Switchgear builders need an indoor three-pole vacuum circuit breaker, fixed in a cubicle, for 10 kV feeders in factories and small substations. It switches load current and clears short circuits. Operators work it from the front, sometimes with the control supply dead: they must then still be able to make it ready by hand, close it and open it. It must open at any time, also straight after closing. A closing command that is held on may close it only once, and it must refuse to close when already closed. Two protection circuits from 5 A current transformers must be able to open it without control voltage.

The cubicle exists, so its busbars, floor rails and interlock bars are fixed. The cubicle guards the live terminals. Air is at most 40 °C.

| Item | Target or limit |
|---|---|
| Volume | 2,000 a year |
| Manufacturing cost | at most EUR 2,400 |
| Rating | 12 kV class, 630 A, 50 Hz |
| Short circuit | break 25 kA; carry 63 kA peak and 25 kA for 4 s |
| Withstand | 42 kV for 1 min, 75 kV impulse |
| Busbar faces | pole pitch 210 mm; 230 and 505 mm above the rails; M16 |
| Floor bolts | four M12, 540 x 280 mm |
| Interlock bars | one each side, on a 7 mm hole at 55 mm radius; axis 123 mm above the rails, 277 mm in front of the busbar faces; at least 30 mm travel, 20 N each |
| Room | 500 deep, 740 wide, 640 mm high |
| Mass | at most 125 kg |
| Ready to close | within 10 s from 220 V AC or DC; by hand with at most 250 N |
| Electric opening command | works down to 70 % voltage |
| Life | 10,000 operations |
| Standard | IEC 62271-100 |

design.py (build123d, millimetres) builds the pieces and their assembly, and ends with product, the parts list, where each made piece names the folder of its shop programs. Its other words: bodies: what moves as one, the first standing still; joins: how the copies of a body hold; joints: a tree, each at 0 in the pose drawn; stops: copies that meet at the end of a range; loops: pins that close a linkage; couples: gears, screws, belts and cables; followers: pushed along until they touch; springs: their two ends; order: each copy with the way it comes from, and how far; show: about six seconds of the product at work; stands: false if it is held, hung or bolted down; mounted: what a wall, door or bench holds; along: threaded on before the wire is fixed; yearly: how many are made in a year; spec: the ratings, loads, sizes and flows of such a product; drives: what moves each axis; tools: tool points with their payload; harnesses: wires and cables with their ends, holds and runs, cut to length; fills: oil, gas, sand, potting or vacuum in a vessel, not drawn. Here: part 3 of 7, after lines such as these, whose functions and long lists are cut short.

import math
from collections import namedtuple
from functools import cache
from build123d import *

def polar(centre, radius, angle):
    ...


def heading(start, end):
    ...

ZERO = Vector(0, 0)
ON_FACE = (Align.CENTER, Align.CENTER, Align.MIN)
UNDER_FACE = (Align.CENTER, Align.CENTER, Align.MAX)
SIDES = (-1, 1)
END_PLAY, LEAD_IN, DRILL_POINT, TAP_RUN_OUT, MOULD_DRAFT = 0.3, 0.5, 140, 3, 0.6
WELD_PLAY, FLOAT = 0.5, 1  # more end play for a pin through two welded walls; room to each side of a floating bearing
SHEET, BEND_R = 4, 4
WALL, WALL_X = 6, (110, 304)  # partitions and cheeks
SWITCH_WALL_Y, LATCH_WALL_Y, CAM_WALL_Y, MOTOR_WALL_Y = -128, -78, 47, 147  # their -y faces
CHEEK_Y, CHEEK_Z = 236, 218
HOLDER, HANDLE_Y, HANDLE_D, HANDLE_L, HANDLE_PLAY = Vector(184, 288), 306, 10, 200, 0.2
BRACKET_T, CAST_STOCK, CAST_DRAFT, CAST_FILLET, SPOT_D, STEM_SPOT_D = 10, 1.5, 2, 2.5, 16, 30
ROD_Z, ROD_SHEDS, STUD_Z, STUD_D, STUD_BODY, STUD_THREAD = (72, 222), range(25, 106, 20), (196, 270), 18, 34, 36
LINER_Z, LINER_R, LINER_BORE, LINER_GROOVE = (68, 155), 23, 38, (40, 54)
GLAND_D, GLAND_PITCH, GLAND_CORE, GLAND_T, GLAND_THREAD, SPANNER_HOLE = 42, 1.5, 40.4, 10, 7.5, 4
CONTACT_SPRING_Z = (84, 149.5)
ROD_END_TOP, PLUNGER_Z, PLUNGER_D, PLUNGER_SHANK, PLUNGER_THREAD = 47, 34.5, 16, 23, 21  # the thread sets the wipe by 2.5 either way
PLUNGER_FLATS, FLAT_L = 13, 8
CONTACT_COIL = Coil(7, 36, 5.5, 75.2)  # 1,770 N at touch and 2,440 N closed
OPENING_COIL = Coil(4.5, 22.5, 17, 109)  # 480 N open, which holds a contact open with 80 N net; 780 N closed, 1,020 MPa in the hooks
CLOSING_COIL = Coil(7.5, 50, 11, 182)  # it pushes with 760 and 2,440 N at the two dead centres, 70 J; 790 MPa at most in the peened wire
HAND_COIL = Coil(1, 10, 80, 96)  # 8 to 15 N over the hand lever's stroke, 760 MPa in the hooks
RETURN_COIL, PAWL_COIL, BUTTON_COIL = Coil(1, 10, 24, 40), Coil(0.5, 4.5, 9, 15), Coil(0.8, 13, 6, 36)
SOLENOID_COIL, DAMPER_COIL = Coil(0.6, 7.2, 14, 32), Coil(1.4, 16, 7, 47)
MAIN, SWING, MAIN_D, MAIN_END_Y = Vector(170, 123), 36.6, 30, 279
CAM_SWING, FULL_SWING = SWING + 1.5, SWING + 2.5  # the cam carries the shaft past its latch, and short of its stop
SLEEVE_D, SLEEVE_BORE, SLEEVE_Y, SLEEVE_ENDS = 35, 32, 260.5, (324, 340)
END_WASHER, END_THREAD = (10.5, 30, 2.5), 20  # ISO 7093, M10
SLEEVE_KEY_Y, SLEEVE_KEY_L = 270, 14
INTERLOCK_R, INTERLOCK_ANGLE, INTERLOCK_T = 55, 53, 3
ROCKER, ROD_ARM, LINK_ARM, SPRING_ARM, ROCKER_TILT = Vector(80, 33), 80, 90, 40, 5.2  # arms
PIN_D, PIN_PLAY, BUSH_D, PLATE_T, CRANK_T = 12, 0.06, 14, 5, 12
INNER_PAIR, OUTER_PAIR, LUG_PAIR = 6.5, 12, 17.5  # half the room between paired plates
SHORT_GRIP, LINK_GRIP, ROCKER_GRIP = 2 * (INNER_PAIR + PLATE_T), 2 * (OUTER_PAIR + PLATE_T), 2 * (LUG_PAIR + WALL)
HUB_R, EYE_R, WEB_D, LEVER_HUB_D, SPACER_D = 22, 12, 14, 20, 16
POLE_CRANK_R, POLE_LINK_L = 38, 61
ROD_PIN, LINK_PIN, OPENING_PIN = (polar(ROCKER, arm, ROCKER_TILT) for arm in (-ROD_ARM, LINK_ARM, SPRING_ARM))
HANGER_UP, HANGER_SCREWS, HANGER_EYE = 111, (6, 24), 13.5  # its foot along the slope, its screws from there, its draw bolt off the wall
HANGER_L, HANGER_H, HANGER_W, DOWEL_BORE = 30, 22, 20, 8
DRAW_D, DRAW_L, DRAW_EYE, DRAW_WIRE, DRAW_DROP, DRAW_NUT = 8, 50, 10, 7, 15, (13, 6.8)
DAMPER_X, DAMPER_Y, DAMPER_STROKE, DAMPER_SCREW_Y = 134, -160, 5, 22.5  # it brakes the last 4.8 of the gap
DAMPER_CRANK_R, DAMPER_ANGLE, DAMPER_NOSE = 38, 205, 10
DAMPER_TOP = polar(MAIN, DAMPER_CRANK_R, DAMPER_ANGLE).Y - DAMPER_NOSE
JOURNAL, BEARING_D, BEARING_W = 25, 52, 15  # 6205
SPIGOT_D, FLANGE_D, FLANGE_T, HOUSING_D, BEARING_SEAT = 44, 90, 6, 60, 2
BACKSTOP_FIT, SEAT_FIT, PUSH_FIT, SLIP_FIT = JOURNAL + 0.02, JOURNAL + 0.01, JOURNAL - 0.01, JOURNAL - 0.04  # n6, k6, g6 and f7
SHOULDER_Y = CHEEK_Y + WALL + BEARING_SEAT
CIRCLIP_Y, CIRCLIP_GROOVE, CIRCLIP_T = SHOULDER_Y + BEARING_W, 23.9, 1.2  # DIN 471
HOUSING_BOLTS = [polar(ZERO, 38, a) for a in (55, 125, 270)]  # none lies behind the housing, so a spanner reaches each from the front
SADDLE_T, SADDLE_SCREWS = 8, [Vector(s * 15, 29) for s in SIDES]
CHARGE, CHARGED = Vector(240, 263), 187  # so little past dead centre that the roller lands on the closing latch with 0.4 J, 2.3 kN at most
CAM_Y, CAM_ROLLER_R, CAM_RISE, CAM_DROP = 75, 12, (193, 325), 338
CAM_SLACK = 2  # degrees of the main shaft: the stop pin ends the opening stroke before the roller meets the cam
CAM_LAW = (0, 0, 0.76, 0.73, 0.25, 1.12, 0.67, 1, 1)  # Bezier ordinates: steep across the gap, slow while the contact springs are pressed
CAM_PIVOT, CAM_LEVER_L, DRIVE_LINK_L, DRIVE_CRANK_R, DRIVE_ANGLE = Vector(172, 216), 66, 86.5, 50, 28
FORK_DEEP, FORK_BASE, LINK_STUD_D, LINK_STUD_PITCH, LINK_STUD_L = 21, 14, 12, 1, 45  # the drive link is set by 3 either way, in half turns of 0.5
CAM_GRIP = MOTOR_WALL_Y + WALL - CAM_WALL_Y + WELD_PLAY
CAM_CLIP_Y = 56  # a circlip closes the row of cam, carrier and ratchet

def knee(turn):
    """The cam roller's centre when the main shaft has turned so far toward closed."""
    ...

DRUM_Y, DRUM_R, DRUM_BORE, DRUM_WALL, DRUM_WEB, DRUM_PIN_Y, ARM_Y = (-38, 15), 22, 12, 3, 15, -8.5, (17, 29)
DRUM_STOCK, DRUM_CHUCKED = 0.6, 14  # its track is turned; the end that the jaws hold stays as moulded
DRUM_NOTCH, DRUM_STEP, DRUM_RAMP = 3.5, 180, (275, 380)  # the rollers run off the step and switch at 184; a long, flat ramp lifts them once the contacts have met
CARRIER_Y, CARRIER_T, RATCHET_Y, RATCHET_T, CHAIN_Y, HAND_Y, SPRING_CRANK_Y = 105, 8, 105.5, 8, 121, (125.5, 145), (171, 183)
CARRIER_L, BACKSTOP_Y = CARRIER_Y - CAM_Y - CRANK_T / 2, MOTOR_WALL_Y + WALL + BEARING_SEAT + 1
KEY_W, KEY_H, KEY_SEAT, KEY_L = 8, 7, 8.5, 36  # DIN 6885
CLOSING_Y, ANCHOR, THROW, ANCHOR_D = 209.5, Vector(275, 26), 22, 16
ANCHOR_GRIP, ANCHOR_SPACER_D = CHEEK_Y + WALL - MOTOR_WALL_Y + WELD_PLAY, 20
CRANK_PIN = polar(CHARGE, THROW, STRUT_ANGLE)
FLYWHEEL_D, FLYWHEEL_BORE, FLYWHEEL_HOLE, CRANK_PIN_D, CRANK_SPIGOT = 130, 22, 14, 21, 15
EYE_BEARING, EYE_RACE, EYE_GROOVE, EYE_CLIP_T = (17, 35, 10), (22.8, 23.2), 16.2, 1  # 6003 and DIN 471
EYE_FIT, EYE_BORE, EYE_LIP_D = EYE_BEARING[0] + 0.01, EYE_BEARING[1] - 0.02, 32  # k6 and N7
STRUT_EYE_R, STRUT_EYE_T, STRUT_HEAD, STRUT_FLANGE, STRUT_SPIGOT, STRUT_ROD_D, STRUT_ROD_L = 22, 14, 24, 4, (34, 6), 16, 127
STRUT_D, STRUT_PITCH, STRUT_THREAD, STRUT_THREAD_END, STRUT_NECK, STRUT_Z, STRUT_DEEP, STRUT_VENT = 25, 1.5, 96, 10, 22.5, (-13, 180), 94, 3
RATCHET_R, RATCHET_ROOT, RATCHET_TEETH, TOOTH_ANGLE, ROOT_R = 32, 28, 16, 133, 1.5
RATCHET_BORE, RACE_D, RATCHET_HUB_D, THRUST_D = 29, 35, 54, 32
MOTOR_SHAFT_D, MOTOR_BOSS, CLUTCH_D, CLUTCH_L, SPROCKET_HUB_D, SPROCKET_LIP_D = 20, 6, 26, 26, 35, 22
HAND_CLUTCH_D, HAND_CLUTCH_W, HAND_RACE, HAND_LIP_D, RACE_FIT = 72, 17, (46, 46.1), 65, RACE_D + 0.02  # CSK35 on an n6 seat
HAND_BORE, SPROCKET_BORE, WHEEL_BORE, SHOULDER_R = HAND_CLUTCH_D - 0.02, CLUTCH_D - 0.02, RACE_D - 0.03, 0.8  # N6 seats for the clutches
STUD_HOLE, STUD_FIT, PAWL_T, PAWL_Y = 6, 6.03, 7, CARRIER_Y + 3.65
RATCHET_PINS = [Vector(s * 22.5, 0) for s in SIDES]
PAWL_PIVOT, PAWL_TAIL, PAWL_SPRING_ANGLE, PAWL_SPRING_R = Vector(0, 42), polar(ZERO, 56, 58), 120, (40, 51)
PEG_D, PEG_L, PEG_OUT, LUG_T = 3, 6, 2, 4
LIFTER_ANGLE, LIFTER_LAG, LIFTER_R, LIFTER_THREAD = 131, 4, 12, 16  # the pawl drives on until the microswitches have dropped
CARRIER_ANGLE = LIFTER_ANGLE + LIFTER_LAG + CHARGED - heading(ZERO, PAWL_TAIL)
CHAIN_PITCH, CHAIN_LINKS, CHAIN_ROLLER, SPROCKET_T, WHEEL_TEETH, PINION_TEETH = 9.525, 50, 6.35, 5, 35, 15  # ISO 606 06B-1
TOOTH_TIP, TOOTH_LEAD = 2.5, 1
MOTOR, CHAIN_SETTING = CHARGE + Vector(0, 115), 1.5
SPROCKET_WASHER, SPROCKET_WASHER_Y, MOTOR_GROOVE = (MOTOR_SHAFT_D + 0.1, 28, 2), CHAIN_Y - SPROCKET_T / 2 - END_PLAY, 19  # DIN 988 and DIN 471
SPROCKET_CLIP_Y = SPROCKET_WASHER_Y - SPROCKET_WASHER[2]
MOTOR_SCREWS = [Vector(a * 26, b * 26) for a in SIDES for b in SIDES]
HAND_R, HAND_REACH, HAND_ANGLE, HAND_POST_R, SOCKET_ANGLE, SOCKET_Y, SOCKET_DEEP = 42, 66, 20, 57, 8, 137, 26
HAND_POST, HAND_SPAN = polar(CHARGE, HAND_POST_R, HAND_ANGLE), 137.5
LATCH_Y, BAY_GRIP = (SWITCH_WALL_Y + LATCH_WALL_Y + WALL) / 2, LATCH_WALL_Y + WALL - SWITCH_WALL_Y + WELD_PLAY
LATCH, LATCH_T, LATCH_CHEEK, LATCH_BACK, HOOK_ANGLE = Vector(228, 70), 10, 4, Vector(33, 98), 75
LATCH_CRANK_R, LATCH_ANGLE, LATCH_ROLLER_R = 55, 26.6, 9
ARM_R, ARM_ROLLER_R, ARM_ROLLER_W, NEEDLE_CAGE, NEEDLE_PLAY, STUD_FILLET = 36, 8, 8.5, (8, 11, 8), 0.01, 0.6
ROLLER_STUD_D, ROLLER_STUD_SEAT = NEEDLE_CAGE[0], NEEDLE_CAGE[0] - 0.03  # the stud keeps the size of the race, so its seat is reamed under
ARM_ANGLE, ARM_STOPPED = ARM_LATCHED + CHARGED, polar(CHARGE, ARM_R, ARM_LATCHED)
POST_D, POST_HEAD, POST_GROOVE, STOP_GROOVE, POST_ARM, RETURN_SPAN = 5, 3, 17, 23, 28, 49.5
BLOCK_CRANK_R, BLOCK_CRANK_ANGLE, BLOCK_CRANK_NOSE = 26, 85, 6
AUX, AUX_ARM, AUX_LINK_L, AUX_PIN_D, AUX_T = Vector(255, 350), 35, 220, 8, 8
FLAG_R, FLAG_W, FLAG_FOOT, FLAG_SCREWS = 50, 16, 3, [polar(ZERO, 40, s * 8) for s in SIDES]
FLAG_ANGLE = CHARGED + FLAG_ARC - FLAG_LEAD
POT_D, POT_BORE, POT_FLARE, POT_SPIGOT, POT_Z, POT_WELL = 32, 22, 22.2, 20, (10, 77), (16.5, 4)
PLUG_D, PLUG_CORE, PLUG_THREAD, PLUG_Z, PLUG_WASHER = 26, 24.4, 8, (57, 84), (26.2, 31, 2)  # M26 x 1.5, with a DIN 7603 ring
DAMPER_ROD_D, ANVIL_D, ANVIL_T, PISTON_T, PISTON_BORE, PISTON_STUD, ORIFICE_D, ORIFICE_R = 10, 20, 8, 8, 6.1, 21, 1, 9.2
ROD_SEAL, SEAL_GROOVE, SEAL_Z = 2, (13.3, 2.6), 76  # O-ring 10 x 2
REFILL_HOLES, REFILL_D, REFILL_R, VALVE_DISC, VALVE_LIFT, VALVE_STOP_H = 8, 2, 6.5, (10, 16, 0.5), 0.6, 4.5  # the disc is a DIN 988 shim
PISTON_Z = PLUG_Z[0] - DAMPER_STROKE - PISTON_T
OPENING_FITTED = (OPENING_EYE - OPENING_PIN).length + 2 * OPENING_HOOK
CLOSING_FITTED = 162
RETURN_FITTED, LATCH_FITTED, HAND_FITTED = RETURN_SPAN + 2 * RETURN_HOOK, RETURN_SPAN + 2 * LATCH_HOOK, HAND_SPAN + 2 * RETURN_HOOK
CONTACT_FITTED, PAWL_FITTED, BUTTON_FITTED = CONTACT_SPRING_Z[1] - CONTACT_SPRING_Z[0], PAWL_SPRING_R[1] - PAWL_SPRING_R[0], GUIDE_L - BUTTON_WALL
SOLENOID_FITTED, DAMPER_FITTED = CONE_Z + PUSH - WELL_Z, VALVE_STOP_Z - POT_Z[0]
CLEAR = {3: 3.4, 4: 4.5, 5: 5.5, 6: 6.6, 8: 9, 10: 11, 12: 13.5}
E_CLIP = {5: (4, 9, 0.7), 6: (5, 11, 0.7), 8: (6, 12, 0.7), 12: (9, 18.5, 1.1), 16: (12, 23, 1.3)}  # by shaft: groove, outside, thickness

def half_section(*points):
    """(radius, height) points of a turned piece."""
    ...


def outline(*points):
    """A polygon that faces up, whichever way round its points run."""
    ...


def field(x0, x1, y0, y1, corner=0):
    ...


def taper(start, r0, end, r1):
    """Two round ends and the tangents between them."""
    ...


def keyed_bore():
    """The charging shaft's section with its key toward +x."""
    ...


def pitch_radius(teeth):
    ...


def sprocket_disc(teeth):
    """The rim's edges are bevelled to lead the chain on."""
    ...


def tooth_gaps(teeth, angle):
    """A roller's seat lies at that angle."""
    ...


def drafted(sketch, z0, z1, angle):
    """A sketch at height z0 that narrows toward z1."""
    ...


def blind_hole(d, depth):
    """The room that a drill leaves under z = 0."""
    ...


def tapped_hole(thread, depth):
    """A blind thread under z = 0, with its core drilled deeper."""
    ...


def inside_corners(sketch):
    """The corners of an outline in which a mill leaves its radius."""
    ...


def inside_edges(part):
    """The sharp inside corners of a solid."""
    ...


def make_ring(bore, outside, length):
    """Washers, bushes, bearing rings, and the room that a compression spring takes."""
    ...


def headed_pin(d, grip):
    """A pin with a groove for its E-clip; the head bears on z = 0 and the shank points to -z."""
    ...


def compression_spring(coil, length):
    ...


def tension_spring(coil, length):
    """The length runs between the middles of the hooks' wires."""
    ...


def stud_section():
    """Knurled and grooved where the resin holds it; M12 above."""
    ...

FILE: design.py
def liner_section():
    r, top, (low, high) = LINER_R, LINER_Z[1] - LINER_Z[0], LINER_GROOVE
    return half_section((0, 0), (r, 0), (r, low), (r - 1.5, low + 2), (r - 1.5, high - 2), (r, high), (r, top - 4), (r - 4, top), (0, top))


@cache
def make_rod_stud():
    with BuildPart() as stud:
        revolve(stud_section(), Axis.Z)
    return stud.part


@cache
def make_rod_liner():
    with BuildPart() as liner:
        revolve(liner_section(), Axis.Z)
        for d, depth in ((LINER_BORE, CONTACT_SPRING_Z[1] - LINER_Z[0]), (GLAND_CORE, GLAND_T), (GLAND_D, GLAND_THREAD)):
            Cylinder(d / 2, depth, align=ON_FACE, mode=Mode.SUBTRACT)
    return liner.part


@cache
def make_insulating_rod():
    high = ROD_Z[1] - ROD_Z[0]
    with BuildPart() as rod:
        revolve(half_section((0, 0), (29, 0), (29, 90), (16, 112), (16, high - 2), (14, high), (0, high)), Axis.Z)
        for z in ROD_SHEDS:
            revolve(half_section((0, z - 7), (39, z - 1.5), (40, z - 0.5), (40, z + 0.5), (39, z + 1.5), (0, z + 7)), Axis.Z)
        for section, z in ((liner_section(), LINER_Z[0]), (stud_section(), STUD_Z[0])):
            revolve(Pos(0, 0, z - ROD_Z[0]) * section, Axis.Z, mode=Mode.SUBTRACT)
    return rod.part


@cache
def make_contact_spring():
    return compression_spring(CONTACT_COIL, CONTACT_FITTED)


@cache
def make_rod_gland():
    """Screwed home against the liner's step with a pin spanner, it keeps the contact spring pressed."""
    bore, r, nose = PLUNGER_D / 2, GLAND_D / 2, GLAND_CORE / 2 - 0.2
    with BuildPart() as gland:
        revolve(half_section((bore, 0), (nose, 0), (r, 1), (r, GLAND_THREAD - 1), (nose, GLAND_THREAD), (nose, GLAND_T), (bore + 0.5, GLAND_T), (bore, GLAND_T - 0.5)), Axis.Z)
        with PolarLocations(14, 2):
            add(blind_hole(SPANNER_HOLE, 5), rotation=(180, 0, 0), mode=Mode.SUBTRACT)
    return gland.part


@cache
def make_rod_plunger():
    """A spanner on its flats, under the shelf, turns it in the pinned rod end to set gap and wipe."""
    r, rim, head, seat = PLUNGER_D / 2 - 0.04, LINER_BORE / 2 - 0.05, LINER_Z[0] + GLAND_T - PLUNGER_Z, CONTACT_SPRING_Z[0] - PLUNGER_Z
    with BuildPart() as plunger:
        revolve(half_section((0, 0), (4.8, 0), (6, 1.2), (6, PLUNGER_SHANK), (r - 0.3, PLUNGER_SHANK), (r, PLUNGER_SHANK + 0.3), (r, head), (rim, head), (rim, seat - 0.5),
                             (rim - 0.5, seat), (10.5, seat), (10, seat + 5), (0, seat + 5)), Axis.Z)
        with Locations(*[(0, s * (PLUNGER_FLATS + PLUNGER_D) / 2, PLUNGER_SHANK) for s in SIDES]):
            Box(PLUNGER_D, PLUNGER_D, FLAT_L, align=ON_FACE, mode=Mode.SUBTRACT)
    return plunger.part


@cache
def make_rod_end():
    """The pin's hole is a short slot, as the rocker swings on an arc."""
    top = ROD_END_TOP - ROD_PIN.Y
    with BuildPart() as end:
        with BuildSketch(Plane.XZ):
            add(field(-EYE_R, EYE_R, -EYE_R, top, 2))
            SlotCenterToCenter(1.5, PIN_D, mode=Mode.SUBTRACT)
        extrude(amount=OUTER_PAIR - 0.5, both=True)
        Cylinder(6, top, align=ON_FACE, mode=Mode.SUBTRACT)
    return end.part


# ======== Main shaft and pole linkage
def bar(length, r0, bore0, r1, bore1, thickness):
    """A crank, link or lever along +x."""
    with BuildPart() as plate:
        with BuildSketch():
            add(taper(ZERO, r0, (length, 0), r1))
            Circle(bore0 / 2, mode=Mode.SUBTRACT)
            if bore1:
                with Locations((length, 0)):
                    Circle(bore1 / 2, mode=Mode.SUBTRACT)
        extrude(amount=thickness)
    return plate.part


def main_shaft_half(fit, room):
    r, seat, end, shoulder, clip = MAIN_D / 2, fit / 2, SLIP_FIT / 2, SHOULDER_Y - room, CIRCLIP_Y + room
    groove = clip + CIRCLIP_T + 0.1
    with BuildPart() as half:
        revolve(half_section((0, 0), (r, 0), (r, shoulder - 0.5), (r - 0.5, shoulder), (seat, shoulder), (seat, clip), (CIRCLIP_GROOVE / 2, clip),
                             (CIRCLIP_GROOVE / 2, groove), (end, groove), (end, MAIN_END_Y - 1), (end - 1, MAIN_END_Y), (0, MAIN_END_Y)), Axis.Z)
        with Locations((0, 0, SLEEVE_KEY_Y)):
            add(make_shaft_key(SLEEVE_KEY_L), mode=Mode.SUBTRACT)
        with Locations((0, 0, MAIN_END_Y)):
            add(tapped_hole(10, END_THREAD), mode=Mode.SUBTRACT)
    return half.part


@cache
def make_main_shaft():
    """Bright bar, turned down at each end for a bearing, its circlip and an interlock sleeve. The near bearing (+z) locates it; the far one slides on its seat."""
    with BuildPart() as shaft:
        add(main_shaft_half(PUSH_FIT, FLOAT))
        mirror(about=Plane.XY, mode=Mode.REPLACE)
        add(main_shaft_half(SEAT_FIT, 0))
    return shaft.part


@cache
def make_pole_crank():
    return bar(POLE_CRANK_R, HUB_R - 1, MAIN_D + 0.1, EYE_R, PIN_D, CRANK_T)


@cache
def make_drive_crank():
    return bar(DRIVE_CRANK_R, HUB_R + 2, MAIN_D + 0.1, EYE_R, PIN_D, CRANK_T)


@cache
def make_latch_crank():
    return bar(LATCH_CRANK_R, HUB_R, MAIN_D + 0.1, EYE_R, PIN_D, PLATE_T)


@cache
def make_damper_crank():
    """The arm is no wider than its nose, so only the nose meets the damper."""
    with BuildPart() as crank:
        with BuildSketch() as side:
            Circle(HUB_R + 2)
            add(taper(ZERO, DAMPER_NOSE, (DAMPER_CRANK_R, 0), DAMPER_NOSE))
            fillet(inside_corners(side), 3)
            Circle((MAIN_D + 0.1) / 2, mode=Mode.SUBTRACT)
        extrude(amount=CRANK_T)
    return crank.part


@cache
def make_blocking_crank():
    return bar(BLOCK_CRANK_R, HUB_R, MAIN_D + 0.1, BLOCK_CRANK_NOSE, 0, WALL)


@cache
def make_pole_link():
    return bar(POLE_LINK_L, EYE_R, PIN_D, EYE_R, PIN_D, PLATE_T)


@cache
def make_link_fork():
    """Two of them on a stud make the drive link. Its length is set until the cam's crest leaves 0.8 between latch crank and stop, and locked with two nuts."""
    top = FORK_DEEP + FORK_BASE
    with BuildPart() as fork:
        with BuildSketch(Plane.XZ):
            Circle(EYE_R)
            add(field(-EYE_R, EYE_R, 0, top))
            Circle(PIN_D / 2, mode=Mode.SUBTRACT)
        extrude(amount=SHORT_GRIP / 2, both=True)
        with Locations((0, 0, FORK_DEEP)):
            Box(2 * EYE_R, 2 * INNER_PAIR, FORK_DEEP + EYE_R, align=UNDER_FACE, mode=Mode.SUBTRACT)
            Cylinder(LINK_STUD_D / 2, FORK_BASE, align=ON_FACE, mode=Mode.SUBTRACT)
    return fork.part


@cache
def make_link_stud():
    with BuildPart() as stud:
        Cylinder(LINK_STUD_D / 2, LINK_STUD_L, align=ON_FACE)
        chamfer(stud.edges().filter_by(GeomType.CIRCLE), 0.8)
    return stud.part


@cache
def make_link_web():
    """Welded between the two plates of a link."""
    with BuildPart() as web:
        Cylinder(WEB_D / 2, 2 * INNER_PAIR, align=ON_FACE)
    return web.part


@cache
def make_cam_lever():
    return bar(CAM_LEVER_L, 15, PIN_D, EYE_R, PIN_D, PLATE_T)


@cache
def make_rocker():
    with BuildPart() as rocker:
        with BuildSketch():
            for arm in (-ROD_ARM, LINK_ARM):
                add(taper(ZERO, 18, (arm, 0), EYE_R))
            with Locations((-ROD_ARM, 0), (0, 0), (LINK_ARM, 0)):
                Circle(PIN_D / 2, mode=Mode.SUBTRACT)
            with Locations((SPRING_ARM, 0)):
                Circle(DOWEL_BORE / 2, mode=Mode.SUBTRACT)
        extrude(amount=PLATE_T)
    return rocker.part


@cache
def make_lever_hub():
    """Welded between the two plates of a rocker or of the cam lever."""
    return make_ring(PIN_D + 0.5, LEVER_HUB_D, 2 * OUTER_PAIR)


@cache
def make_short_pin():
    return headed_pin(PIN_D, SHORT_GRIP)


@cache
def make_link_pin():
    return headed_pin(PIN_D, LINK_GRIP)


@cache
def make_rocker_pin():
    return headed_pin(PIN_D, ROCKER_GRIP)


@cache
def make_bay_pin():
    return headed_pin(PIN_D, BAY_GRIP)


@cache
def make_stop_pin():
    """Stops the opening stroke, and carries the blocking pawl outside the latch bay."""
    return headed_pin(PIN_D, BAY_GRIP + WALL)


@cache
def make_cam_lever_pin():
    return headed_pin(PIN_D, CAM_GRIP)


@cache
def make_anchor_pin():
    return headed_pin(ANCHOR_D, ANCHOR_GRIP)


@cache
def make_aux_pin():
    return headed_pin(AUX_PIN_D, AUX_T + PLATE_T + 0.5)


@cache
def make_spring_hanger():
    """Screwed inside the slope, which lies toward +y. The draw bolt passes along x, and its nut stretches the opening spring."""
    with BuildPart() as hanger:
        extrude(field(0, HANGER_L, HANGER_EYE - HANGER_H, HANGER_EYE), amount=HANGER_W / 2, both=True)
        Cylinder(CLEAR[DRAW_D] / 2, HANGER_L, rotation=(0, 90, 0), align=ON_FACE, mode=Mode.SUBTRACT)
        with Locations(*[Location((up, HANGER_EYE, 0), (90, 0, 0)) for up in HANGER_SCREWS]):
            Cylinder(3, HANGER_H, align=ON_FACE, mode=Mode.SUBTRACT)
    return hanger.part


@cache
def make_opening_spring():
    return tension_spring(OPENING_COIL, OPENING_FITTED)


@cache
def make_closing_spring():
    return compression_spring(CLOSING_COIL, CLOSING_FITTED)


@cache
def make_return_spring():
    return tension_spring(RETURN_COIL, RETURN_FITTED)


@cache
def make_hand_lever_spring():
    """Lifts lever and handle after each stroke; it is long, since it stretches by 39."""
    return tension_spring(HAND_COIL, HAND_FITTED)


@cache
def make_bearing_housing():
    """The flange bears on z = 0; the spigot sits in the end of the wall's throat."""
    top = BEARING_SEAT + BEARING_W
    with BuildPart() as housing:
        revolve(half_section((17, -WALL + 0.5), (SPIGOT_D / 2 - 0.05, -WALL + 0.5), (SPIGOT_D / 2 - 0.05, 0), (FLANGE_D / 2, 0), (FLANGE_D / 2, FLANGE_T),
                             (HOUSING_D / 2, FLANGE_T), (HOUSING_D / 2, top), (BEARING_D / 2 + 0.5, top), (BEARING_D / 2 - 0.01, top - 0.5), (BEARING_D / 2 - 0.01, BEARING_SEAT),
                             (23, BEARING_SEAT), (20, 1), (17, 1)), Axis.Z)
        with Locations(*HOUSING_BOLTS):
            Hole(CLEAR[6] / 2)
    return housing.part


@cache
def make_shaft_saddle():
    """A half bearing that takes the middle pole's upward thrust."""
    with BuildPart() as saddle:
        with BuildSketch():
            add(field(-24, 24, 0, 38, 3))
            Circle(MAIN_D / 2 + 0.05, mode=Mode.SUBTRACT)
            with Locations(*SADDLE_SCREWS):
                Circle(CLEAR[6] / 2, mode=Mode.SUBTRACT)
        extrude(amount=SADDLE_T)
    return saddle.part


def interlock_sleeve(start_y, end_y):
    length, seat = end_y - start_y, MAIN_END_Y - start_y
    with BuildPart() as sleeve:
        revolve(half_section((JOURNAL / 2, 0), (SLEEVE_D / 2, 0), (SLEEVE_D / 2, length), (SLEEVE_BORE / 2, length), (SLEEVE_BORE / 2, seat), (JOURNAL / 2, seat)), Axis.Z)
        chamfer(sleeve.edges().group_by(Axis.Z)[0] + sleeve.edges().group_by(Axis.Z)[-1], 0.4)
        extrude(keyed_bore(), amount=length, mode=Mode.SUBTRACT)
    return sleeve.part


@cache
def make_near_sleeve():
    return interlock_sleeve(SLEEVE_Y, SLEEVE_ENDS[0])


@cache
def make_far_sleeve():
    return interlock_sleeve(SLEEVE_Y + FLOAT, SLEEVE_ENDS[1])


@cache
def make_interlock_lever():
    with BuildPart() as lever:
        with BuildSketch():
            add(taper(ZERO, SLEEVE_D / 2, (INTERLOCK_R, 0), 7.5))
            add(field(-SLEEVE_D, 9, -SLEEVE_D, SLEEVE_D), mode=Mode.SUBTRACT)
            Circle(SLEEVE_D / 2, mode=Mode.SUBTRACT)
            with Locations((INTERLOCK_R, 0)):
                Circle(3.5, mode=Mode.SUBTRACT)
        extrude(amount=INTERLOCK_T)
    return lever.part


@cache
def make_damper_foot():
    with BuildPart() as foot:
        with BuildSketch():
            RectangleRounded(40, 62, 6)
            Circle(POT_SPIGOT / 2 + 0.15, mode=Mode.SUBTRACT)
            with Locations(*[(0, s * DAMPER_SCREW_Y) for s in SIDES]):
                Circle(CLEAR[4] / 2, mode=Mode.SUBTRACT)
        extrude(amount=WALL)
    return foot.part


@cache
def make_damper_body():
    """An oil pot, plug-welded into its foot from below. Its bore narrows over the stroke: in oil of 30 mPa s the contacts cross their gap at a mean 1.2 m/s and land at 0.5."""
    r, spigot, (floor, top) = POT_D / 2, POT_SPIGOT / 2, POT_Z
    with BuildPart() as body:
        revolve(half_section((0, WALL / 2), (spigot, WALL / 2), (spigot, WALL), (r, WALL), (r, top), (0, top)), Axis.Z)
        with Locations((0, 0, top)):
            for d, depth in ((POT_WELL[0], top - floor), (POT_BORE, top - floor - POT_WELL[1]), (PLUG_CORE, PLUG_THREAD + 4), (PLUG_D, PLUG_THREAD + 1)):
                Hole(d / 2, depth)
        revolve(half_section((0, PISTON_Z), (POT_BORE / 2, PISTON_Z), (POT_FLARE / 2, PISTON_Z + DAMPER_STROKE), (POT_FLARE / 2, top), (0, top)), Axis.Z, mode=Mode.SUBTRACT)
    return body.part


@cache
def make_damper_plug():
    """Guides and seals the rod. Its nose stops the piston under the oil and leaves a cushion of air round itself."""
    r, neck, seat, end, (nose, top) = PLUG_D / 2, PLUG_CORE / 2 - 0.4, POT_Z[1] + PLUG_WASHER[2], POT_Z[1] - PLUG_THREAD, PLUG_Z
    with BuildPart() as plug:
        revolve(half_section((0, nose), (6.5, nose), (6.5, end), (neck, end), (r, end + 1.2), (r, seat - 2.5), (neck, seat - 2.5), (neck, seat - 0.5), (r, seat - 0.5), (r, seat),
                             (POT_D / 2, seat), (POT_D / 2, top), (0, top)), Axis.Z)
        with Locations((0, 0, top)):
            CounterSinkHole(DAMPER_ROD_D / 2, DAMPER_ROD_D / 2 + 0.5, counter_sink_angle=90)
            with PolarLocations(12.5, 2):
                add(blind_hole(3, 3), mode=Mode.SUBTRACT)
        with Locations((0, 0, SEAL_Z)):
            Cylinder(SEAL_GROOVE[0] / 2, SEAL_GROOVE[1], mode=Mode.SUBTRACT)
    return plug.part


@cache
def make_damper_seal():
    with BuildPart() as seal:
        Torus((DAMPER_ROD_D + SEAL_GROOVE[0]) / 4, ROD_SEAL / 2)
    return seal.part

@cache
def make_damper_rod():
    """The crank strikes its head; the piston bears on z = 0."""
    r, head, top = DAMPER_ROD_D / 2 - 0.02, ANVIL_D / 2, DAMPER_TOP - SHEET - PISTON_Z - PISTON_T
    with BuildPart() as rod:
        revolve(half_section((0, -PISTON_STUD), (2.2, -PISTON_STUD), (3, 0.8 - PISTON_STUD), (3, 0), (r - 0.5, 0), (r, 1.5), (r, top - ANVIL_T), (head, top - ANVIL_T),
                             (head, top - 1), (head - 1, top), (0, top)), Axis.Z)
    return rod.part


@cache
def make_damper_piston():
    """Its orifice and the gap round it brake the opening stroke with 4.2 kN. A disc shuts the ring of holes meanwhile, and drops to refill the pot within 15 ms."""
    with BuildPart() as piston:
        add(roller(PISTON_BORE, POT_BORE / 2 - 0.05, PISTON_T))
        with Locations((ORIFICE_R, 0)):
            Hole(ORIFICE_D / 2)
        with PolarLocations(REFILL_R, REFILL_HOLES, 180 / REFILL_HOLES):
            Hole(REFILL_D / 2)
    return piston.part


@cache
def make_valve_stop():
    """Clamped under the piston. Its neck guides the valve disc, its shoulder ends the disc's drop, and the spring bears on z = 0."""
    bore, neck, flange, rest = PISTON_BORE / 2, VALVE_DISC[0] / 2 - 0.1, DAMPER_COIL.outside / 2, VALVE_STOP_H - VALVE_LIFT - VALVE_DISC[2]
    with BuildPart() as stop:
        revolve(half_section((bore, 0), (flange, 0), (flange, 1.5), (neck + 1, 1.5), (neck + 1, rest), (neck, rest), (neck, VALVE_STOP_H), (bore, VALVE_STOP_H)), Axis.Z)
    return stop.part


@cache
def make_damper_spring():
    return compression_spring(DAMPER_COIL, DAMPER_FITTED)


# ======== Charging and closing
@cache
def make_charging_shaft():
    """z runs from the spring crank's end toward the switch drum. The backstop is pressed on and locates it; the other bearing slides on its seat."""
    end, spigot, seat, r, tail = SPRING_CRANK_Y[1], (FLYWHEEL_BORE - PIN_PLAY) / 2, BACKSTOP_FIT / 2, PUSH_FIT / 2, (DRUM_BORE - PIN_PLAY) / 2
    backstop, shoulder, tip = end - BACKSTOP_Y, end - ARM_Y[0], end - DRUM_PIN_Y + 8
    with BuildPart() as shaft:
        revolve(half_section((0, 0), (spigot - 3, 0), (spigot, 3), (spigot, CRANK_T), (seat, CRANK_T), (seat, backstop), (r, backstop + 1), (r, shoulder - 0.8), (r - 0.8, shoulder),
                             (tail, shoulder), (tail, tip - 0.8), (tail - 0.8, tip), (0, tip)), Axis.Z)
        with Locations((0, 0, end - CAM_CLIP_Y)):
            add(make_ring(CIRCLIP_GROOVE, JOURNAL + 1, CIRCLIP_T + 0.1), mode=Mode.SUBTRACT)
        with BuildSketch(Plane.YZ.offset(KEY_SEAT)):
            with Locations((0, end - CARRIER_Y + KEY_L / 2)):
                SlotOverall(KEY_L, KEY_W, rotation=90)
        extrude(amount=KEY_H, mode=Mode.SUBTRACT)
        for d, y, rotation in ((6, sum(ARM_Y) / 2, (0, 90, 0)), (3, DRUM_PIN_Y, (90, 0, 0))):
            with Locations((0, 0, end - y)):
                Cylinder(d / 2, 2 * JOURNAL, rotation=rotation, mode=Mode.SUBTRACT)
    return shaft.part


@cache
def make_shaft_key(length):
    with BuildPart() as key:
        with BuildSketch(Plane.YZ.offset(KEY_SEAT)):
            SlotOverall(length, KEY_W, rotation=90)
        extrude(amount=KEY_H)
    return key.part


@cache
def make_spring_crank():
    """A flywheel too: it keeps the cam under 125 rad/s, and gives what a closing leaves back to the spring, so the backstop holds it 60 to 85 degrees into the next charge.

    The backstop's bolts and the hand lever's post go in through its holes and its notch."""
    with BuildPart() as crank:
        with BuildSketch():
            Circle(FLYWHEEL_D / 2)
            for diameter, places in ((FLYWHEEL_BORE, [ZERO]), (CRANK_SPIGOT, [CRANK_PIN - CHARGE]), (FLYWHEEL_HOLE, HOUSING_BOLTS)):
                with Locations(*places):
                    Circle(diameter / 2, mode=Mode.SUBTRACT)
            add(taper(HAND_POST - CHARGE, POST_D, polar(ZERO, FLYWHEEL_D, HAND_ANGLE), POST_D), mode=Mode.SUBTRACT)
        extrude(amount=CRANK_T)
    return crank.part


@cache
def make_crank_pin():
    """Carries the spring rod's ball bearing between a shoulder and a circlip."""
    bore, _, wide = EYE_BEARING
    r, spigot, seat, shoulder = CRANK_PIN_D / 2, (CRANK_SPIGOT - PIN_PLAY) / 2, EYE_FIT / 2, CLOSING_Y - wide / 2 - SPRING_CRANK_Y[1]
    tip = shoulder + wide + 3.5
    with BuildPart() as pin:
        revolve(half_section((0, -CRANK_T), (spigot - 2, -CRANK_T), (spigot, 2 - CRANK_T), (spigot, 0), (r, 0), (r, shoulder), (seat, shoulder), (seat, tip - 0.8),
                             (seat - 0.8, tip), (0, tip)), Axis.Z)
        with Locations((0, 0, shoulder + wide)):
            add(make_ring(EYE_GROOVE, bore + 1, EYE_CLIP_T + 0.1), mode=Mode.SUBTRACT)
    return pin.part


@cache
def spring_rod_blank():
    r, flange, (spigot, high) = (STRUT_ROD_D - 0.1) / 2, CLOSING_COIL.outside / 2, STRUT_SPIGOT
    with BuildPart() as blank:
        revolve(half_section((0, -STRUT_ROD_L), (r - 1, -STRUT_ROD_L), (r, 1 - STRUT_ROD_L), (r, -STRUT_HEAD - high), (spigot / 2 - 1, -STRUT_HEAD - high),
                             (spigot / 2, 1 - STRUT_HEAD - high), (spigot / 2, -STRUT_HEAD), (flange, -STRUT_HEAD), (flange, STRUT_EYE_R / 2),
                             (flange - STRUT_EYE_R / 2, STRUT_EYE_R), (0, STRUT_EYE_R)), Axis.Z)
    return blank.part


@cache
def make_spring_rod():
    """The closing spring pushes under its flange; its eye holds the crank's bearing against a lip, and its shank slides in the spring guide."""
    with BuildPart() as rod:
        add(spring_rod_blank())
        with BuildSketch(Plane.YZ):
            add([field(s * STRUT_EYE_T / 2, s * CLOSING_COIL.outside, STRUT_FLANGE - STRUT_HEAD, STRUT_HEAD) for s in SIDES])
        extrude(amount=CLOSING_COIL.outside, both=True, mode=Mode.SUBTRACT)
        with Locations(Location((0, STRUT_EYE_T / 2, 0), (-90, 0, 0))):
            CounterBoreHole(EYE_LIP_D / 2, EYE_BORE / 2, (STRUT_EYE_T + EYE_BEARING[2]) / 2)
    return rod.part


@cache
def spring_guide_blank():
    r, neck, (foot, top) = STRUT_D / 2, STRUT_NECK / 2, STRUT_Z
    with BuildPart() as blank:
        revolve(half_section((0, foot), (r - 3, foot), (r, foot + 3), (r, STRUT_THREAD), (neck, STRUT_THREAD + 2), (neck, top - 1), (neck - 1, top), (0, top)), Axis.Z)
        with Locations((0, 0, top)):
            add(blind_hole(STRUT_ROD_D, STRUT_DEEP), mode=Mode.SUBTRACT)
    return blank.part


@cache
def make_spring_guide():
    """Swings on the anchor pin. Two nuts on its thread press the closing spring, set its force and let it down for service."""
    with BuildPart() as guide:
        add(spring_guide_blank())
        for d, z in ((ANCHOR_D, 0), (STRUT_VENT, STRUT_Z[1] - STRUT_DEEP + STRUT_VENT)):
            with Locations((0, 0, z)):
                Cylinder(d / 2, 2 * STRUT_D, rotation=(90, 0, 0), mode=Mode.SUBTRACT)
    return guide.part


@cache
def make_spring_seat():
    """The closing spring stands on z = 0."""
    bore, flange, (spigot, high) = STRUT_D / 2 + 0.25, CLOSING_COIL.outside / 2, STRUT_SPIGOT
    with BuildPart() as seat:
        revolve(half_section((bore, -STRUT_FLANGE), (flange, -STRUT_FLANGE), (flange, 0), (spigot / 2, 0), (spigot / 2, high - 1), (spigot / 2 - 1, high), (bore, high)), Axis.Z)
    return seat.part


@cache
def make_inner_anchor_spacer():
    return make_ring(ANCHOR_D + 0.5, ANCHOR_SPACER_D, CLOSING_Y - STRUT_D / 2 - MOTOR_WALL_Y - WALL - WELD_PLAY)


@cache
def make_outer_anchor_spacer():
    return make_ring(ANCHOR_D + 0.5, ANCHOR_SPACER_D, CHEEK_Y - CLOSING_Y - STRUT_D / 2 - WELD_PLAY)


def closing_turn(cam_turn):
    """How far the cam has turned the main shaft. Closing spring and flywheel together carry it over the contact springs."""
    part, n = min(max((cam_turn - CAM_RISE[0]) / (CAM_RISE[1] - CAM_RISE[0]), 0), 1), len(CAM_LAW) - 1
    return (CAM_SWING + CAM_SLACK) * sum(rise * math.comb(n, k) * part**k * (1 - part) ** (n - k) for k, rise in enumerate(CAM_LAW)) - CAM_SLACK


def cam_point(cam_turn):
    """Where the roller touches the cam, with the keyway toward +x."""
    before, centre, after = ((knee(closing_turn(t)) - CHARGE).rotate(Axis.Z, t - CARRIER_ANGLE) for t in (cam_turn - 0.1, cam_turn, cam_turn + 0.1))
    return polar(centre, CAM_ROLLER_R + 0.02, heading(before, after) + 90)


@cache
def make_closing_cam():
    with BuildPart() as cam:
        with BuildSketch() as lobe:
            with BuildLine():
                ThreePointArc(cam_point(-45), cam_point(90), cam_point(CAM_RISE[0]))
                Spline(*[cam_point(t) for t in range(CAM_RISE[0], CAM_RISE[1] + 1, 3)])
                ThreePointArc(cam_point(CAM_RISE[1]), cam_point(CAM_DROP - 3), cam_point(CAM_DROP))
                heel = cam_point(0).rotate(Axis.Z, -45)
                Polyline(cam_point(CAM_DROP), cam_point(CAM_DROP) * 0.9, heel)
            make_face()
            fillet(inside_corners(lobe), 6.5)
            fillet(lobe.vertices().sort_by_distance(cam_point(CAM_DROP))[0], 1)
            add(keyed_bore(), mode=Mode.SUBTRACT)
        extrude(amount=CRANK_T)
    return cam.part


def roller(bore, r, width):
    with BuildPart() as ring:
        Cylinder(r, width, align=ON_FACE)
        Hole(bore / 2)
        chamfer(ring.edges().filter_by(GeomType.CIRCLE), LEAD_IN)
    return ring.part


@cache
def make_cam_roller():
    return roller(PIN_D, CAM_ROLLER_R, CRANK_T + 0.5)


@cache
def make_latch_roller():
    return roller(PIN_D, LATCH_ROLLER_R, CRANK_T + 0.5)


@cache
def make_arm_roller():
    """It runs on needles, as the closing shaft does: the coil draws the latch from under it with 16 N, even if the backstop has locked the whole blow in."""
    return roller(NEEDLE_CAGE[1], ARM_ROLLER_R, ARM_ROLLER_W)


@cache
def make_pivot_stud():
    """Its knurled seat is pressed into the pawl carrier; the pawl lies between z = 0 and the head."""
    seat, r, head = STUD_FIT / 2, (AUX_PIN_D - PIN_PLAY) / 2, PAWL_T + END_PLAY
    with BuildPart() as stud:
        revolve(half_section((0, -CARRIER_T), (seat - 0.3, -CARRIER_T), (seat, 1 - CARRIER_T), (seat, 0), (r, 0), (r, head), (5.5, head), (5.5, head + 1.5), (0, head + 1.5)), Axis.Z)
    return stud.part


@cache
def make_roller_stud():
    """One diameter without a shoulder, bent to 210 MPa by the landing. It is pressed through the latch arm to an E-clip; the needles run between z = 0 and the head."""
    (groove, _, thick), r, head, tip = E_CLIP[ROLLER_STUD_D], (ROLLER_STUD_D - NEEDLE_PLAY) / 2, ARM_ROLLER_W + END_PLAY, -CRANK_T - 2.5
    with BuildPart() as stud:
        revolve(half_section((0, tip), (r - 0.3, tip), (r, tip + 0.8), (r, head), (7, head), (7, head + 1.5), (0, head + 1.5)), Axis.Z)
        fillet(inside_edges(stud), STUD_FILLET)
        with Locations((0, 0, -CRANK_T - thick - 0.05)):
            add(make_ring(groove, ROLLER_STUD_D + 1, thick + 0.05), mode=Mode.SUBTRACT)
    return stud.part


@cache
def make_cam_spacer():
    return make_ring(JOURNAL + 0.1, THRUST_D, CAM_Y - CRANK_T / 2 - CAM_CLIP_Y - END_PLAY)


@cache
def make_wheel_journal():
    """A bronze sleeve on the charging shaft; the ratchet wheel runs on its thinner part."""
    length, collar = MOTOR_WALL_Y + WALL + BEARING_SEAT - CARRIER_Y, MOTOR_WALL_Y - CARRIER_Y
    bore, r = JOURNAL / 2, (RATCHET_BORE - PIN_PLAY) / 2
    with BuildPart() as journal:
        revolve(half_section((bore, 0), (r - 0.4, 0), (r, 0.4), (r, collar), (THRUST_D / 2, collar), (THRUST_D / 2, length), (bore, length)), Axis.Z)
    return journal.part


@cache
def carrier_casting():
    """Investment cast. The pawl lies under z = 0, beside the lug that seats its spring."""
    lug = polar(ZERO, 47, PAWL_SPRING_ANGLE)
    with BuildPart() as casting:
        with BuildSketch():
            add([taper(ZERO, 24, PAWL_PIVOT, 10), taper(ZERO, 24, lug, 10), taper(PAWL_PIVOT, 10, lug, 10)])
        extrude(amount=CARRIER_T)
        Cylinder(20, CARRIER_L + CAST_STOCK, align=ON_FACE)
        fillet(casting.faces().filter_by(Plane.XY).sort_by(Axis.Z)[1].inner_wires().edges(), 2)
        with BuildSketch():
            add(field(PAWL_SPRING_R[1], PAWL_SPRING_R[1] + LUG_T, -4.5, 4.5, 1), rotation=PAWL_SPRING_ANGLE)
        extrude(amount=-RATCHET_T)
        fillet(casting.faces().filter_by(Plane.XY).sort_by(Axis.Z)[1].inner_wires().edges(), 1)
        Hole(JOURNAL / 2 - CAST_STOCK)
    return casting.part


@cache
def make_pawl_carrier():
    with BuildPart() as carrier:
        add(carrier_casting())
        split(bisect_by=Plane.XY.offset(CARRIER_L), keep=Keep.BOTTOM)
        extrude(keyed_bore(), amount=KEY_L, mode=Mode.SUBTRACT)
        with Locations(PAWL_PIVOT):
            Hole(STUD_HOLE / 2)
        with Locations(Rot(0, 0, PAWL_SPRING_ANGLE) * Location((PAWL_SPRING_R[1], 0, CARRIER_Y - PAWL_Y), (0, 90, 0))):
            Cylinder(PEG_D / 2, LUG_T, align=ON_FACE, mode=Mode.SUBTRACT)
    return carrier.part


@cache
def make_drive_pawl():
    """Drawn about the charging shaft's axis, with its nose in a tooth."""
    seat, nose = polar(ZERO, PAWL_SPRING_R[0], PAWL_SPRING_ANGLE), polar(ZERO, RATCHET_ROOT + 0.05, TOOTH_ANGLE - 0.1)
    with BuildPart() as pawl:
        with BuildSketch() as side:
            add(taper(PAWL_PIVOT, 8, PAWL_TAIL, 4))
            add(outline(nose, polar(nose, 8, TOOTH_ANGLE), polar(seat, 4, PAWL_SPRING_ANGLE + 90), polar(seat, 5, PAWL_SPRING_ANGLE - 90), polar(PAWL_PIVOT, 8, 135),
                        polar(PAWL_PIVOT, 8, -75), polar(ZERO, RATCHET_R + 0.3, TOOTH_ANGLE - 360 / RATCHET_TEETH)))
            fillet(inside_corners(side), 4.5)
            fillet(side.vertices().sort_by_distance(nose)[0], ROOT_R + 0.1)
            with Locations(PAWL_PIVOT):
                Circle(AUX_PIN_D / 2, mode=Mode.SUBTRACT)
        extrude(amount=PAWL_T)
        with Locations(Rot(0, 0, PAWL_SPRING_ANGLE) * Location((PAWL_SPRING_R[0], 0, PAWL_T / 2), (0, 90, 0))):
            add(blind_hole(PEG_D, PEG_L - PEG_OUT), mode=Mode.SUBTRACT)
    return pawl.part


@cache
def make_pawl_spring():
    return compression_spring(PAWL_COIL, PAWL_FITTED)


@cache
def make_pawl_lifter():
    length = CARRIER_Y + RATCHET_T - CAM_WALL_Y - WALL
    with BuildPart() as lifter:
        revolve(half_section((0, 0), (8, 0), (8, length - 10), (LIFTER_R, length - 7.5), (LIFTER_R, length), (0, length)), Axis.Z)
        add(tapped_hole(8, LIFTER_THREAD), rotation=(180, 0, 0), mode=Mode.SUBTRACT)
    return lifter.part


@cache
def ratchet_blank():
    """The rim lies under z = 0, then the shoulder for the chain wheel and the seat for the hand lever's clutch."""
    with BuildPart() as blank:
        Cylinder(RATCHET_R, RATCHET_T, align=UNDER_FACE)
        Cylinder(RATCHET_HUB_D / 2, CHAIN_Y - SPROCKET_T / 2 - RATCHET_Y, align=UNDER_FACE)
        Cylinder(RACE_FIT / 2, MOTOR_WALL_Y - END_PLAY - RATCHET_Y, align=UNDER_FACE)
        fillet(inside_edges(blank), SHOULDER_R)
        chamfer(blank.edges().sort_by(Axis.Z)[0], 0.6)
        Hole(RATCHET_BORE / 2)
    return blank.part


@cache
def make_ratchet_wheel():
    step, land = 360 / RATCHET_TEETH, 1
    with BuildSketch() as gap:
        add(outline((RATCHET_ROOT, 0), (RATCHET_R + 2, 0), polar(ZERO, RATCHET_R + 2, land - step), polar(ZERO, RATCHET_R, land - step)))
        fillet(gap.vertices().sort_by_distance(ZERO)[0], ROOT_R)
    with BuildPart() as wheel:
        add(ratchet_blank())
        with BuildSketch():
            with PolarLocations(0, RATCHET_TEETH, TOOTH_ANGLE + CARRIER_ANGLE):
                add(gap.sketch)
        extrude(amount=-RATCHET_T, mode=Mode.SUBTRACT)
        with Locations(*RATCHET_PINS):
            Hole(2.5)
    return wheel.part


def chain_pins():
    """The chain's pins about the charging shaft, clockwise from where it leaves the chain wheel."""
    r1, r2, span = pitch_radius(WHEEL_TEETH), pitch_radius(PINION_TEETH), MOTOR - CHARGE
    lean = math.degrees(math.asin((r1 - r2) / span.length))
    wrap = PINION_TEETH * (180 - 2 * lean) / 360
    run = (CHAIN_LINKS - wrap - WHEEL_TEETH * (180 + 2 * lean) / 360) / 2
    pins = []
    for k in range(CHAIN_LINKS):
        if k < run:
            pins.append(polar(span * (k / run), r1 + (r2 - r1) * k / run, 180 - lean))
        elif k < run + wrap:
            pins.append(polar(span, r2, 180 - lean - (k - run) * 360 / PINION_TEETH))
        elif k < 2 * run + wrap:
            share = (2 * run + wrap - k) / run
            pins.append(polar(span * share, r1 + (r2 - r1) * share, lean))
        else:
            pins.append(polar(ZERO, r1, lean - (k - 2 * run - wrap) * 360 / WHEEL_TEETH))
    return pins


@cache
def make_chain():
    pins = chain_pins()
    with BuildPart() as chain:
        with BuildSketch(Plane.XY.offset(2.86), Plane.XY.offset(-5.36)):
            for height, mode in ((4.1, Mode.ADD), (-4.1, Mode.SUBTRACT)):
                add(outline(*[polar(p, height, heading(pins[k - 1], pins[(k + 1) % CHAIN_LINKS]) + 90) for k, p in enumerate(pins)]), mode=mode)
        extrude(amount=2.5)
        with Locations(*pins):
            Cylinder(CHAIN_ROLLER / 2, 6)
            Cylinder(1.64, 12.5)
    return chain.part


WHEEL_SEAT, PINION_SEAT = heading(ZERO, chain_pins()[0]), heading(MOTOR - CHARGE, max(chain_pins(), key=lambda pin: pin.Y))


@cache
def make_chain_wheel():
    with BuildPart() as wheel:
        add(sprocket_disc(WHEEL_TEETH))
        extrude(tooth_gaps(WHEEL_TEETH, WHEEL_SEAT), amount=SPROCKET_T, both=True, mode=Mode.SUBTRACT)
        with Locations((0, 0, SPROCKET_T / 2)):
            CounterSinkHole(WHEEL_BORE / 2, RACE_D / 2 + TOOTH_LEAD, counter_sink_angle=90)
        with Locations(*RATCHET_PINS):
            Hole(2.5)
    return wheel.part


@cache
def sprocket_blank():
    """Its roller clutch is pressed in against the lip; both run between the motor's boss and a washer that covers the clutch's end."""
    with BuildPart() as blank:
        add(sprocket_disc(PINION_TEETH))
        Cylinder(SPROCKET_HUB_D / 2, MOTOR_WALL_Y + WALL - MOTOR_BOSS - END_PLAY - CHAIN_Y, align=UNDER_FACE)
        chamfer(blank.edges().sort_by(Axis.Z)[0], 0.5)
        with Locations((0, 0, SPROCKET_T / 2)):
            CounterBoreHole(SPROCKET_LIP_D / 2, SPROCKET_BORE / 2, CLUTCH_L)
        chamfer(blank.faces().sort_by(Axis.Z)[-1].inner_wires().edges(), 0.5)
    return blank.part


@cache
def make_motor_sprocket():
    with BuildPart() as sprocket:
        add(sprocket_blank())
        extrude(tooth_gaps(PINION_TEETH, PINION_SEAT), amount=SPROCKET_T, both=True, mode=Mode.SUBTRACT)
    return sprocket.part


@cache
def make_motor_shaft():
    wide, clip = CIRCLIP_T + 0.1, MOTOR_WALL_Y + WALL - SPROCKET_CLIP_Y
    with BuildPart() as shaft:
        add(make_unit_shaft(MOTOR_SHAFT_D, 30, clip + 4))
        with Locations((0, 0, -clip - wide)):
            add(make_ring(MOTOR_GROOVE, MOTOR_SHAFT_D + 1, wide), mode=Mode.SUBTRACT)
    return shaft.part


@cache
def make_motor_case():
    """The gearbox's face is z = 0; the shaft comes out toward -z."""
    with BuildPart() as case:
        with BuildSketch():
            RectangleRounded(66, 66, 6)
        extrude(amount=44)
        with Locations((0, 0, 44)):
            Cylinder(32, 82, align=ON_FACE)
        fillet(case.edges().sort_by(Axis.Z)[-1], 5)
        Cylinder(16, MOTOR_BOSS, align=UNDER_FACE)
        Cylinder((MOTOR_SHAFT_D + PIN_PLAY) / 2, 60, mode=Mode.SUBTRACT)
        with Locations(*MOTOR_SCREWS):
            Cylinder(3, 14, align=ON_FACE, mode=Mode.SUBTRACT)
    return case.part


@cache
def hand_lever_casting():
    """Investment cast: a ring round the one-way ball bearing that carries it, and an arm that clears the chain."""
    wide, socket = HAND_Y[1] - HAND_Y[0], HAND_Y[1] - SOCKET_Y
    with BuildPart() as casting:
        with BuildSketch() as side:
            Circle(HAND_R)
            add(field(0, HAND_REACH, -10, 18, 3))
            fillet(inside_corners(side), 6)
        extrude(amount=2 * socket)
        with Locations((0, 0, 2 * socket)):
            Cone(HAND_R, HAND_R - 1, wide - 2 * socket, align=ON_FACE)
        with Locations((0, 0, wide)):
            CounterBoreHole(HAND_LIP_D / 2, HAND_BORE / 2 - CAST_STOCK, HAND_CLUTCH_W - CAST_STOCK)
    return casting.part


@cache
def make_hand_lever():
    with BuildPart() as lever:
        add(hand_lever_casting())
        with Locations((0, 0, HAND_Y[1] - HAND_Y[0])):
            Hole(HAND_BORE / 2, HAND_CLUTCH_W)
        with Locations(Location((HAND_REACH, 0, HAND_Y[1] - SOCKET_Y), (0, 90, 0))):
            add(blind_hole(HANDLE_D + HANDLE_PLAY, SOCKET_DEEP), mode=Mode.SUBTRACT)
        with Locations((HAND_POST - CHARGE).rotate(Axis.Z, -SOCKET_ANGLE)):
            Hole(POST_D / 2)
    return lever.part


@cache
def make_latch_arm():
    """Carries the roller that the closing latch stops, and the flag that shows the spring charged."""
    stud, flag = polar(ZERO, ARM_R, ARM_ANGLE - CARRIER_ANGLE), FLAG_ANGLE - CARRIER_ANGLE
    with BuildPart() as arm:
        with BuildSketch() as side:
            add(taper(ZERO, 20, stud, 10))
            add(taper(ZERO, 20, polar(ZERO, 33, flag), 13))
            fillet(inside_corners(side), 3)
            Circle(JOURNAL / 2, mode=Mode.SUBTRACT)
            with Locations(stud):
                Circle(ROLLER_STUD_SEAT / 2, mode=Mode.SUBTRACT)
            with Locations(*[p.rotate(Axis.Z, flag) for p in FLAG_SCREWS]):
                Circle(1.5, mode=Mode.SUBTRACT)
        extrude(amount=CRANK_T)
        with Locations((0, 0, CRANK_T / 2)):
            Cylinder(3, 3 * JOURNAL, rotation=(0, 90, 0), mode=Mode.SUBTRACT)
    return arm.part


def drum_section(inset):
    """As moulded. The notch begins with a step and ends in a long ramp."""
    rim, low, (foot, crest) = DRUM_R + DRUM_STOCK - inset, DRUM_R - DRUM_NOTCH - inset, (turn - DRUM_STEP for turn in DRUM_RAMP)
    root, edge = (Vector(math.sqrt(r**2 - inset**2), -inset) for r in (low, rim))
    with BuildSketch() as section:
        with BuildLine():
            floor = ThreePointArc(root, polar(ZERO, low, foot / 2), polar(ZERO, low, foot))
            land = ThreePointArc(edge, polar(ZERO, rim, 180 + crest / 2), polar(ZERO, rim, crest))
            TangentArc(land @ 1, floor @ 1, tangent=land % 1)
            Line(edge, root)
        make_face()
        fillet(section.vertices().sort_by_distance(floor @ 1)[0], 10 + inset)
        fillet(section.vertices().sort_by_distance(root)[0], 0.6)
        if inset:
            fillet(section.vertices().sort_by_distance(edge)[0], 1.5)
    return section.sketch.rotate(Axis.Z, 90 + DRUM_STEP - CARRIER_ANGLE)


@cache
def drum_moulding():
    """A shell on a web and a hub. It presses the rollers of four microswitches until they drop into its notch with the spring charged."""
    length = DRUM_Y[1] - DRUM_Y[0]
    with BuildPart() as drum:
        for end, s in ((0, -1), (length, 1)):
            web = DRUM_WEB + s * DRUM_WALL / 2
            add(drafted(drum_section(0), DRUM_WEB, end, MOULD_DRAFT))
            add(drafted(drum_section(DRUM_WALL), end, web, MOULD_DRAFT), mode=Mode.SUBTRACT)
            revolve(half_section((0, web), (DRUM_BORE / 2 + DRUM_WALL + 0.3, web), (DRUM_BORE / 2 + DRUM_WALL, end), (0, end)), Axis.Z)
            revolve(half_section((0, DRUM_WEB), (DRUM_BORE / 2 - 0.6, DRUM_WEB), (DRUM_BORE / 2 - 0.3, end), (0, end)), Axis.Z, mode=Mode.SUBTRACT)
            fillet(drum.edges().filter_by_position(Axis.Z, web - 0.01, web + 0.01), 0.8)
    return drum.part


@cache
def turned_drum():
    """Track and bore are turned in one chucking, so that it presses all four switches alike."""
    with BuildPart() as drum:
        add(drum_moulding())
        Hole(DRUM_BORE / 2)
        with Locations((0, 0, DRUM_CHUCKED)):
            add(make_ring(2 * DRUM_R, 3 * DRUM_R, DRUM_Y[1] - DRUM_Y[0]), mode=Mode.SUBTRACT)
    return drum.part


@cache
def make_switch_drum():
    with BuildPart() as drum:
        add(turned_drum())
        with Locations((0, 0, DRUM_Y[1] - DRUM_PIN_Y)):
            Cylinder(1.5, 3 * DRUM_R, rotation=(90, 0, 0), mode=Mode.SUBTRACT)
    return drum.part


@cache
def make_short_spacer():
    return make_ring(PIN_D + 0.2, SPACER_D, CAM_Y - LINK_GRIP / 2 - CAM_WALL_Y - WALL - END_PLAY)


@cache
def make_long_spacer():
    return make_ring(PIN_D + 0.2, SPACER_D, MOTOR_WALL_Y - CAM_Y - LINK_GRIP / 2 - END_PLAY)


# ======== Latches, releases and indicators
@cache
def make_latch_spacer():
    return make_ring(PIN_D + 0.2, SPACER_D, LATCH_WALL_Y - LATCH_Y - LATCH_T / 2 - END_PLAY)
